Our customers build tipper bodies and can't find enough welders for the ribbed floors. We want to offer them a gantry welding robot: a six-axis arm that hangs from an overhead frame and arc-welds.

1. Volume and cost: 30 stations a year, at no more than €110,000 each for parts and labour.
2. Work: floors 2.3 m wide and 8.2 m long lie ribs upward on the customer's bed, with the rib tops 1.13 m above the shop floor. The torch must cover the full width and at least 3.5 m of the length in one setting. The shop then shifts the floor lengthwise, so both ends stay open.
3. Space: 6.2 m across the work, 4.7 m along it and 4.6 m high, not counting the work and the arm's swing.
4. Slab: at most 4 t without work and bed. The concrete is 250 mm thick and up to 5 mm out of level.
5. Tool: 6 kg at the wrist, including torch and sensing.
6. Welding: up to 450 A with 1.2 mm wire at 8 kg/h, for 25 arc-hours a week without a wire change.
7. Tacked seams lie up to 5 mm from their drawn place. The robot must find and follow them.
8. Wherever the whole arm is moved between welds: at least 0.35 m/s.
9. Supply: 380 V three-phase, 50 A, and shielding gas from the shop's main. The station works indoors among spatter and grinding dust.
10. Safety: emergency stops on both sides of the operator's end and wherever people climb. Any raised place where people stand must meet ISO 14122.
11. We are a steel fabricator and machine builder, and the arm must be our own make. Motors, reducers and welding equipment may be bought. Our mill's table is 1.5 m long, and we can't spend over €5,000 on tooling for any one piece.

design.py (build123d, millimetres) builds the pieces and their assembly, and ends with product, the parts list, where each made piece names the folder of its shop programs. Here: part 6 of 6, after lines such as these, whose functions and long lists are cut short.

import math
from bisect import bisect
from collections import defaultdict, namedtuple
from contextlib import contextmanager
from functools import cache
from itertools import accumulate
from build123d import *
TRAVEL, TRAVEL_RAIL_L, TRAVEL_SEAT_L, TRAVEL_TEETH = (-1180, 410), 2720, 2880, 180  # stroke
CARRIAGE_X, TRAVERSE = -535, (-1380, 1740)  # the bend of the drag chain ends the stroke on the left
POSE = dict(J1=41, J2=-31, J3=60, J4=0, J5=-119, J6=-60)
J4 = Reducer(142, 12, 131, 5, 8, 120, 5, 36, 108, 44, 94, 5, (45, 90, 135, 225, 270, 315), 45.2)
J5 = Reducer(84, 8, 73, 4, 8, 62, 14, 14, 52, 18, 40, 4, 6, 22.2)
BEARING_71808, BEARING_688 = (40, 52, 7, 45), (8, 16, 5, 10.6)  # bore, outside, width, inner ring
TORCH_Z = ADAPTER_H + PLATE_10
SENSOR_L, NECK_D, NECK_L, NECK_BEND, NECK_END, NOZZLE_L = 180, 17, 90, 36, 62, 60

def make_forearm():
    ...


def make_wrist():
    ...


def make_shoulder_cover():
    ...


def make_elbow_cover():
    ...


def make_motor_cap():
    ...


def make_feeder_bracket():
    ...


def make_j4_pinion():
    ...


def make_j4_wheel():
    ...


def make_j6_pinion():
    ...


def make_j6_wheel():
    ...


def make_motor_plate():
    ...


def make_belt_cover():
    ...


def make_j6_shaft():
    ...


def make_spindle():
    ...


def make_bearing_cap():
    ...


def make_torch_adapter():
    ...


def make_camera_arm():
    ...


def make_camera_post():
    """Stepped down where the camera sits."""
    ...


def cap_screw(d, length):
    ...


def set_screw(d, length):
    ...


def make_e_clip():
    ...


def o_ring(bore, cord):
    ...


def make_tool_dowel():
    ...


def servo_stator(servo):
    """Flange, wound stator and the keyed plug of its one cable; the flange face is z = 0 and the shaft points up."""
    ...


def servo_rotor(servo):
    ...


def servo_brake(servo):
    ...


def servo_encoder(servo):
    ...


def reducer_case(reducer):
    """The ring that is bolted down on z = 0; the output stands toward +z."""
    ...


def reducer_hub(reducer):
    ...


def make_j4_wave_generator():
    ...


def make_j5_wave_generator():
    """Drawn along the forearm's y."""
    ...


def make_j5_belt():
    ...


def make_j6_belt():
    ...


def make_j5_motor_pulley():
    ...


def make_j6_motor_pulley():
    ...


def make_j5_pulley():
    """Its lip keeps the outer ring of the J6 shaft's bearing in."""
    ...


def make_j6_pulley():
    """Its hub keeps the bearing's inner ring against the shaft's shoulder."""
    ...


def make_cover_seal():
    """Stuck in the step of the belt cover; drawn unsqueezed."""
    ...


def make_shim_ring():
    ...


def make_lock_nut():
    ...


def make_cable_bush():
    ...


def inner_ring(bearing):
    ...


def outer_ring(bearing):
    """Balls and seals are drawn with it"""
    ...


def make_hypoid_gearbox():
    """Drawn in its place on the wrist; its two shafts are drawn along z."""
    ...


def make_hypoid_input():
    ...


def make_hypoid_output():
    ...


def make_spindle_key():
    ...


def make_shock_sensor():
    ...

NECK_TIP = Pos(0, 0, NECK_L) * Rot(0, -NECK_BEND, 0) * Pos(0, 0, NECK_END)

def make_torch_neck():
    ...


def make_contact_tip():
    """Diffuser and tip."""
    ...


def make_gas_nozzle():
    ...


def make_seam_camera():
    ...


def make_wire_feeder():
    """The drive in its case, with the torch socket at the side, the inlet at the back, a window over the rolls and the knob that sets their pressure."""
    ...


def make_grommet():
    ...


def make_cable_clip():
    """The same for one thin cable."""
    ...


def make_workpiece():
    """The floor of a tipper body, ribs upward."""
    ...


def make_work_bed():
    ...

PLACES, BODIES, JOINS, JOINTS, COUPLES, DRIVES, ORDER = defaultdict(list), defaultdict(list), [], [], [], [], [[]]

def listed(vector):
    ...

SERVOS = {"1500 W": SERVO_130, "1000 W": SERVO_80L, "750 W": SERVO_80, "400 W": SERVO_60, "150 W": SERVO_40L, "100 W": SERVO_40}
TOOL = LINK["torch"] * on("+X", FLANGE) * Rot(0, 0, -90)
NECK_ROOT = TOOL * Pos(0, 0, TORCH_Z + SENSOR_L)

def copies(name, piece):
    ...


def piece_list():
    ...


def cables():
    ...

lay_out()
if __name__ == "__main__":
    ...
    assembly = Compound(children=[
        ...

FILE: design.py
        *copies("Shoulder cover", make_shoulder_cover()),  # Shoulder cover
        *copies("Grommet", make_grommet()),  # Grommet
        *copies("Elbow cover", make_elbow_cover()),  # Elbow cover
        *copies("Forearm", make_forearm()),  # Forearm
        *copies("Cable clip", make_cable_clip()),  # Cable clip
        *copies("J4 reducer case", reducer_case(J4)),  # J4 reducer case
        *copies("J4 reducer output", reducer_hub(J4)),  # J4 reducer output
        *copies("J4 wave generator", make_j4_wave_generator()),  # J4 wave generator
        *copies("Screw M5x20", cap_screw(5, 20)),  # Screw M5x20
        *copies("J4 wheel", make_j4_wheel()),  # J4 wheel
        *copies("Screw M5x40", cap_screw(5, 40)),  # Screw M5x40
        *copies("Stator 400 W", servo_stator(SERVOS["400 W"])),  # Stator 400 W
        *copies("Rotor 400 W", servo_rotor(SERVOS["400 W"])),  # Rotor 400 W
        *copies("Brake 400 W", servo_brake(SERVOS["400 W"])),  # Brake 400 W
        *copies("Encoder 400 W", servo_encoder(SERVOS["400 W"])),  # Encoder 400 W
        *copies("O-ring 50x1.5", o_ring(50, 1.5)),  # O-ring 50x1.5
        *copies("J4 pinion", make_j4_pinion()),  # J4 pinion
        *copies("Set screw M4x5", set_screw(4, 5)),  # Set screw M4x5
        *copies("Screw M5x16", cap_screw(5, 16)),  # Screw M5x16
        *copies("Motor cap", make_motor_cap()),  # Motor cap
        *copies("Screw M4x12", cap_screw(4, 12)),  # Screw M4x12
        *copies("Feeder bracket", make_feeder_bracket()),  # Feeder bracket
        *copies("Screw M6x16", cap_screw(6, 16)),  # Screw M6x16
        *copies("Wire feeder", make_wire_feeder()),  # Wire feeder
        *copies("J5 reducer case", reducer_case(J5)),  # J5 reducer case
        *copies("J5 reducer output", reducer_hub(J5)),  # J5 reducer output
        *copies("J5 wave generator", make_j5_wave_generator()),  # J5 wave generator
        *copies("O-ring 59x2", o_ring(59, 2)),  # O-ring 59x2
        *copies("Screw M4x16", cap_screw(4, 16)),  # Screw M4x16
        *copies("Wrist", make_wrist()),  # Wrist
        *copies("Hypoid gearbox", make_hypoid_gearbox()),  # Hypoid gearbox
        *copies("Hypoid input", make_hypoid_input()),  # Hypoid input
        *copies("Hypoid output", make_hypoid_output()),  # Hypoid output
        *copies("J6 pinion", make_j6_pinion()),  # J6 pinion
        *copies("E clip", make_e_clip()),  # E clip
        *copies("Screw M4x30", cap_screw(4, 30)),  # Screw M4x30
        *copies("J6 shaft", make_j6_shaft()),  # J6 shaft
        *copies("Bearing 688 inner ring", inner_ring(BEARING_688)),  # Bearing 688 inner ring
        *copies("Bearing 688 outer ring", outer_ring(BEARING_688)),  # Bearing 688 outer ring
        *copies("J5 pulley", make_j5_pulley()),  # J5 pulley
        *copies("Motor plate", make_motor_plate()),  # Motor plate
        *copies("Stator 150 W", servo_stator(SERVOS["150 W"])),  # Stator 150 W
        *copies("Rotor 150 W", servo_rotor(SERVOS["150 W"])),  # Rotor 150 W
        *copies("Brake 150 W", servo_brake(SERVOS["150 W"])),  # Brake 150 W
        *copies("Encoder 150 W", servo_encoder(SERVOS["150 W"])),  # Encoder 150 W
        *copies("Screw M3x8", cap_screw(3, 8)),  # Screw M3x8
        *copies("J5 motor pulley", make_j5_motor_pulley()),  # J5 motor pulley
        *copies("J5 belt", make_j5_belt()),  # J5 belt
        *copies("Screw M4x10", cap_screw(4, 10)),  # Screw M4x10
        *copies("J6 pulley", make_j6_pulley()),  # J6 pulley
        *copies("Spindle", make_spindle()),  # Spindle
        *copies("Bearing cap", make_bearing_cap()),  # Bearing cap
        *copies("Bearing 71808 inner ring", inner_ring(BEARING_71808)),  # Bearing 71808 inner ring
        *copies("Bearing 71808 outer ring", outer_ring(BEARING_71808)),  # Bearing 71808 outer ring
        *copies("Shim ring", make_shim_ring()),  # Shim ring
        *copies("Spindle key", make_spindle_key()),  # Spindle key
        *copies("J6 wheel", make_j6_wheel()),  # J6 wheel
        *copies("Lock nut", make_lock_nut()),  # Lock nut
        *copies("Cable bush", make_cable_bush()),  # Cable bush
        *copies("Stator 100 W", servo_stator(SERVOS["100 W"])),  # Stator 100 W
        *copies("Rotor 100 W", servo_rotor(SERVOS["100 W"])),  # Rotor 100 W
        *copies("Brake 100 W", servo_brake(SERVOS["100 W"])),  # Brake 100 W
        *copies("Encoder 100 W", servo_encoder(SERVOS["100 W"])),  # Encoder 100 W
        *copies("J6 motor pulley", make_j6_motor_pulley()),  # J6 motor pulley
        *copies("J6 belt", make_j6_belt()),  # J6 belt
        *copies("Belt cover", make_belt_cover()),  # Belt cover
        *copies("Cover seal", make_cover_seal()),  # Cover seal
        *copies("Screw M4x25", cap_screw(4, 25)),  # Screw M4x25
        *copies("Torch adapter", make_torch_adapter()),  # Torch adapter
        *copies("Tool dowel", make_tool_dowel()),  # Tool dowel
        *copies("Camera arm", make_camera_arm()),  # Camera arm
        *copies("Camera post", make_camera_post()),  # Camera post
        *copies("Seam camera", make_seam_camera()),  # Seam camera
        *copies("Shock sensor", make_shock_sensor()),  # Shock sensor
        *copies("Torch neck", make_torch_neck()),  # Torch neck
        *copies("Contact tip", make_contact_tip()),  # Contact tip
        *copies("Gas nozzle", make_gas_nozzle()),  # Gas nozzle
        *copies("Screw M16x40", cap_screw(16, 40)),  # Screw M16x40
        *copies("Work bed", make_work_bed()),  # Work bed
        *copies("Workpiece", make_workpiece()),  # Workpiece
    ])
    arm = lambda *angles: dict(zip(POSE, angles))
    anchors = [f"Anchor-{k + 1}" for k in range(len(PLACES["Anchor"]))]
    product = {
        "name": "Gantry welding robot",
        "yearly": 30,
        "pieces": piece_list(),
        "bodies": BODIES,
        "joins": JOINS,
        "joints": JOINTS,
        "stops": [{"joint": "travel", "at": TRAVEL[0], "between": ["Striker-1", "Buffer-2"]}, {"joint": "travel", "at": TRAVEL[1], "between": ["Striker-2", "Buffer-1"]},
                  {"joint": "traverse", "at": TRAVERSE[1] - CARRIAGE_X, "between": ["Striker-6", "Buffer-5"]},
                  {"joint": "traverse", "at": TRAVERSE[0] - CARRIAGE_X, "between": ["Striker-5", "Buffer-6"]}],
        "couples": COUPLES,
        "drives": DRIVES,
        "tools": [{"on": "Spindle-1", "at": listed(TOOL.position), "payload_kg": 6}],
        # Supply: 380 V three-phase with earth, 50 A, from the floor to the lockable isolator on the near left column, and by the hanging loop (20 mm) to the
        # main switch and circuit breakers of the cabinet on the bridge. Its rails:
        #   behind the two stop contactors: 380 V, 38 A to the welder (18 mm), and 220 V, 6 kVA to nine servo drives of three times their motors' rated current
        #   24 V, 10 A: brakes 3.9 A, contactors 0.6 A, camera, valve, display, lamp and switches 0.9 A; brakes, camera and valve also drop with the contactors
        # Stop circuit, two channels, each drawn as one lead, simplified: buttons on the panel, the near right column, the column at the ladder (3.5 mm) and the
        #   cabinet's door, the limit switches, and the gate of the site's guard and the teach pendant (14 mm). Any of them opens both contactors and the
        #   welder's enable, so motion, arc, wire and gas all stop. The safety controller's zones keep arm and torch off the panel, the columns and the beam,
        #   and both gantry axes 75 mm short of their buffers. Before anyone climbs, the bridge is parked at the ladder and the isolator is locked
        # Welder interface (10 mm, from the cabinet): arc on and off, voltage and wire speed, enable; and back arc established, current and fault
        # Wire feeder (10 mm: motor, speed encoder, shock sensor) and wire booster (6 mm): run from the welder's feed controller, 2 to 20 m/min, with brake and reverse
        # One hybrid cable with a keyed plug takes each motor's phases, brake and encoder to its drive, which also has the brake's output:
        #   travel (two) and traverse: 5.7 A, 9 mm cables along the deck and through the drag chain
        #   J1, J2: 8.2 A, 9 mm; J3: 4.1 A, 7 mm; J4: 2.5 A, 6 mm; J5: 1.4 A and J6: 1.1 A, 5 mm; their 18 phases and earth come by the 18 mm cable to the base
        #   connector, their brakes and encoders by the 14 mm cable to the signal connector, and all go on through J1
        #   the arm's encoders keep their count on 3.6 V from the battery board in the service box (3 mm cable); those of the gantry on cells in the cabinet
        # Button box: stop button, selectors, key switch, lamp and display go by twin leads to its terminal strip, and from there by the 10 mm cable to the cabinet
        # Earth, each to a stud of its own: 7 mm wires to frame and bridge, 5 mm to the arm's base, 3 mm on to turret, lower arm, elbow and forearm; a core to each motor
        # Limit switches: safe inputs, 3.5 mm cables, four by way of the button box and two direct
        # Gas valve (4 mm) and seam camera (6 mm, by way of the feeder's case): outputs of the interface board, behind its 1.5 A fuse, fed by the 8 mm cable in the
        #   drag chain; the camera's signal cores pass the board by in the same cables
        # Gas: 8 mm hoses from the shop's main by loop and drag chain to the valve, and on to the feeder
        # Welding current (500 A, 18 mm) and wire (10 mm conduit) go to the feeder; then, with the gas, by the 24 mm torch cable through the hollow wrist;
        #   the current comes back from the work bed by an 18 mm lead, so none of it passes through a bearing
        "cables": cables(),
        "order": ORDER[0],
        "show": [{"move": {"travel": 150, "traverse": -550, **arm(12, 39, -38, 7, -8, 101)}, "seconds": 1},
                 {"move": arm(10.5, 35.5, -51, 6, 8.5, 100), "seconds": 0.4},
                 {"move": {"traverse": -150}, "seconds": 1.2, "steady": True},
                 {"move": arm(12, 39, -38, 7, -8, 101), "seconds": 0.4},
                 {"move": {"travel": -700, "traverse": 1500, **arm(99, 24.5, -23, 7, -8, 104)}, "seconds": 1.3},
                 {"move": arm(97, 21, -37, 6.5, 9.5, 103.5), "seconds": 0.4},
                 {"move": {"travel": -1030}, "seconds": 1.2, "steady": True},
                 {"move": arm(99, 24.5, -23, 7, -8, 104), "seconds": 0.3},
                 {"move": arm(70, 5, 5, -50, 20, 20), "seconds": 0.7}],
        "stands": False,
        "mounted": [f"Foot plate-{k}" for k in range(1, 5)] + anchors,
        "spec": {"grams": 3335000, "volts": 380,
                 "flows": [{"of": "shielding gas", "bar": 0.2, "bore": 2, "in": listed((TOOL * Pos(0, 0, TORCH_Z + 35)).position), "out": listed((NECK_ROOT * NECK_TIP * Pos(5, 0, NOZZLE_L - 3)).position)}]},
    }
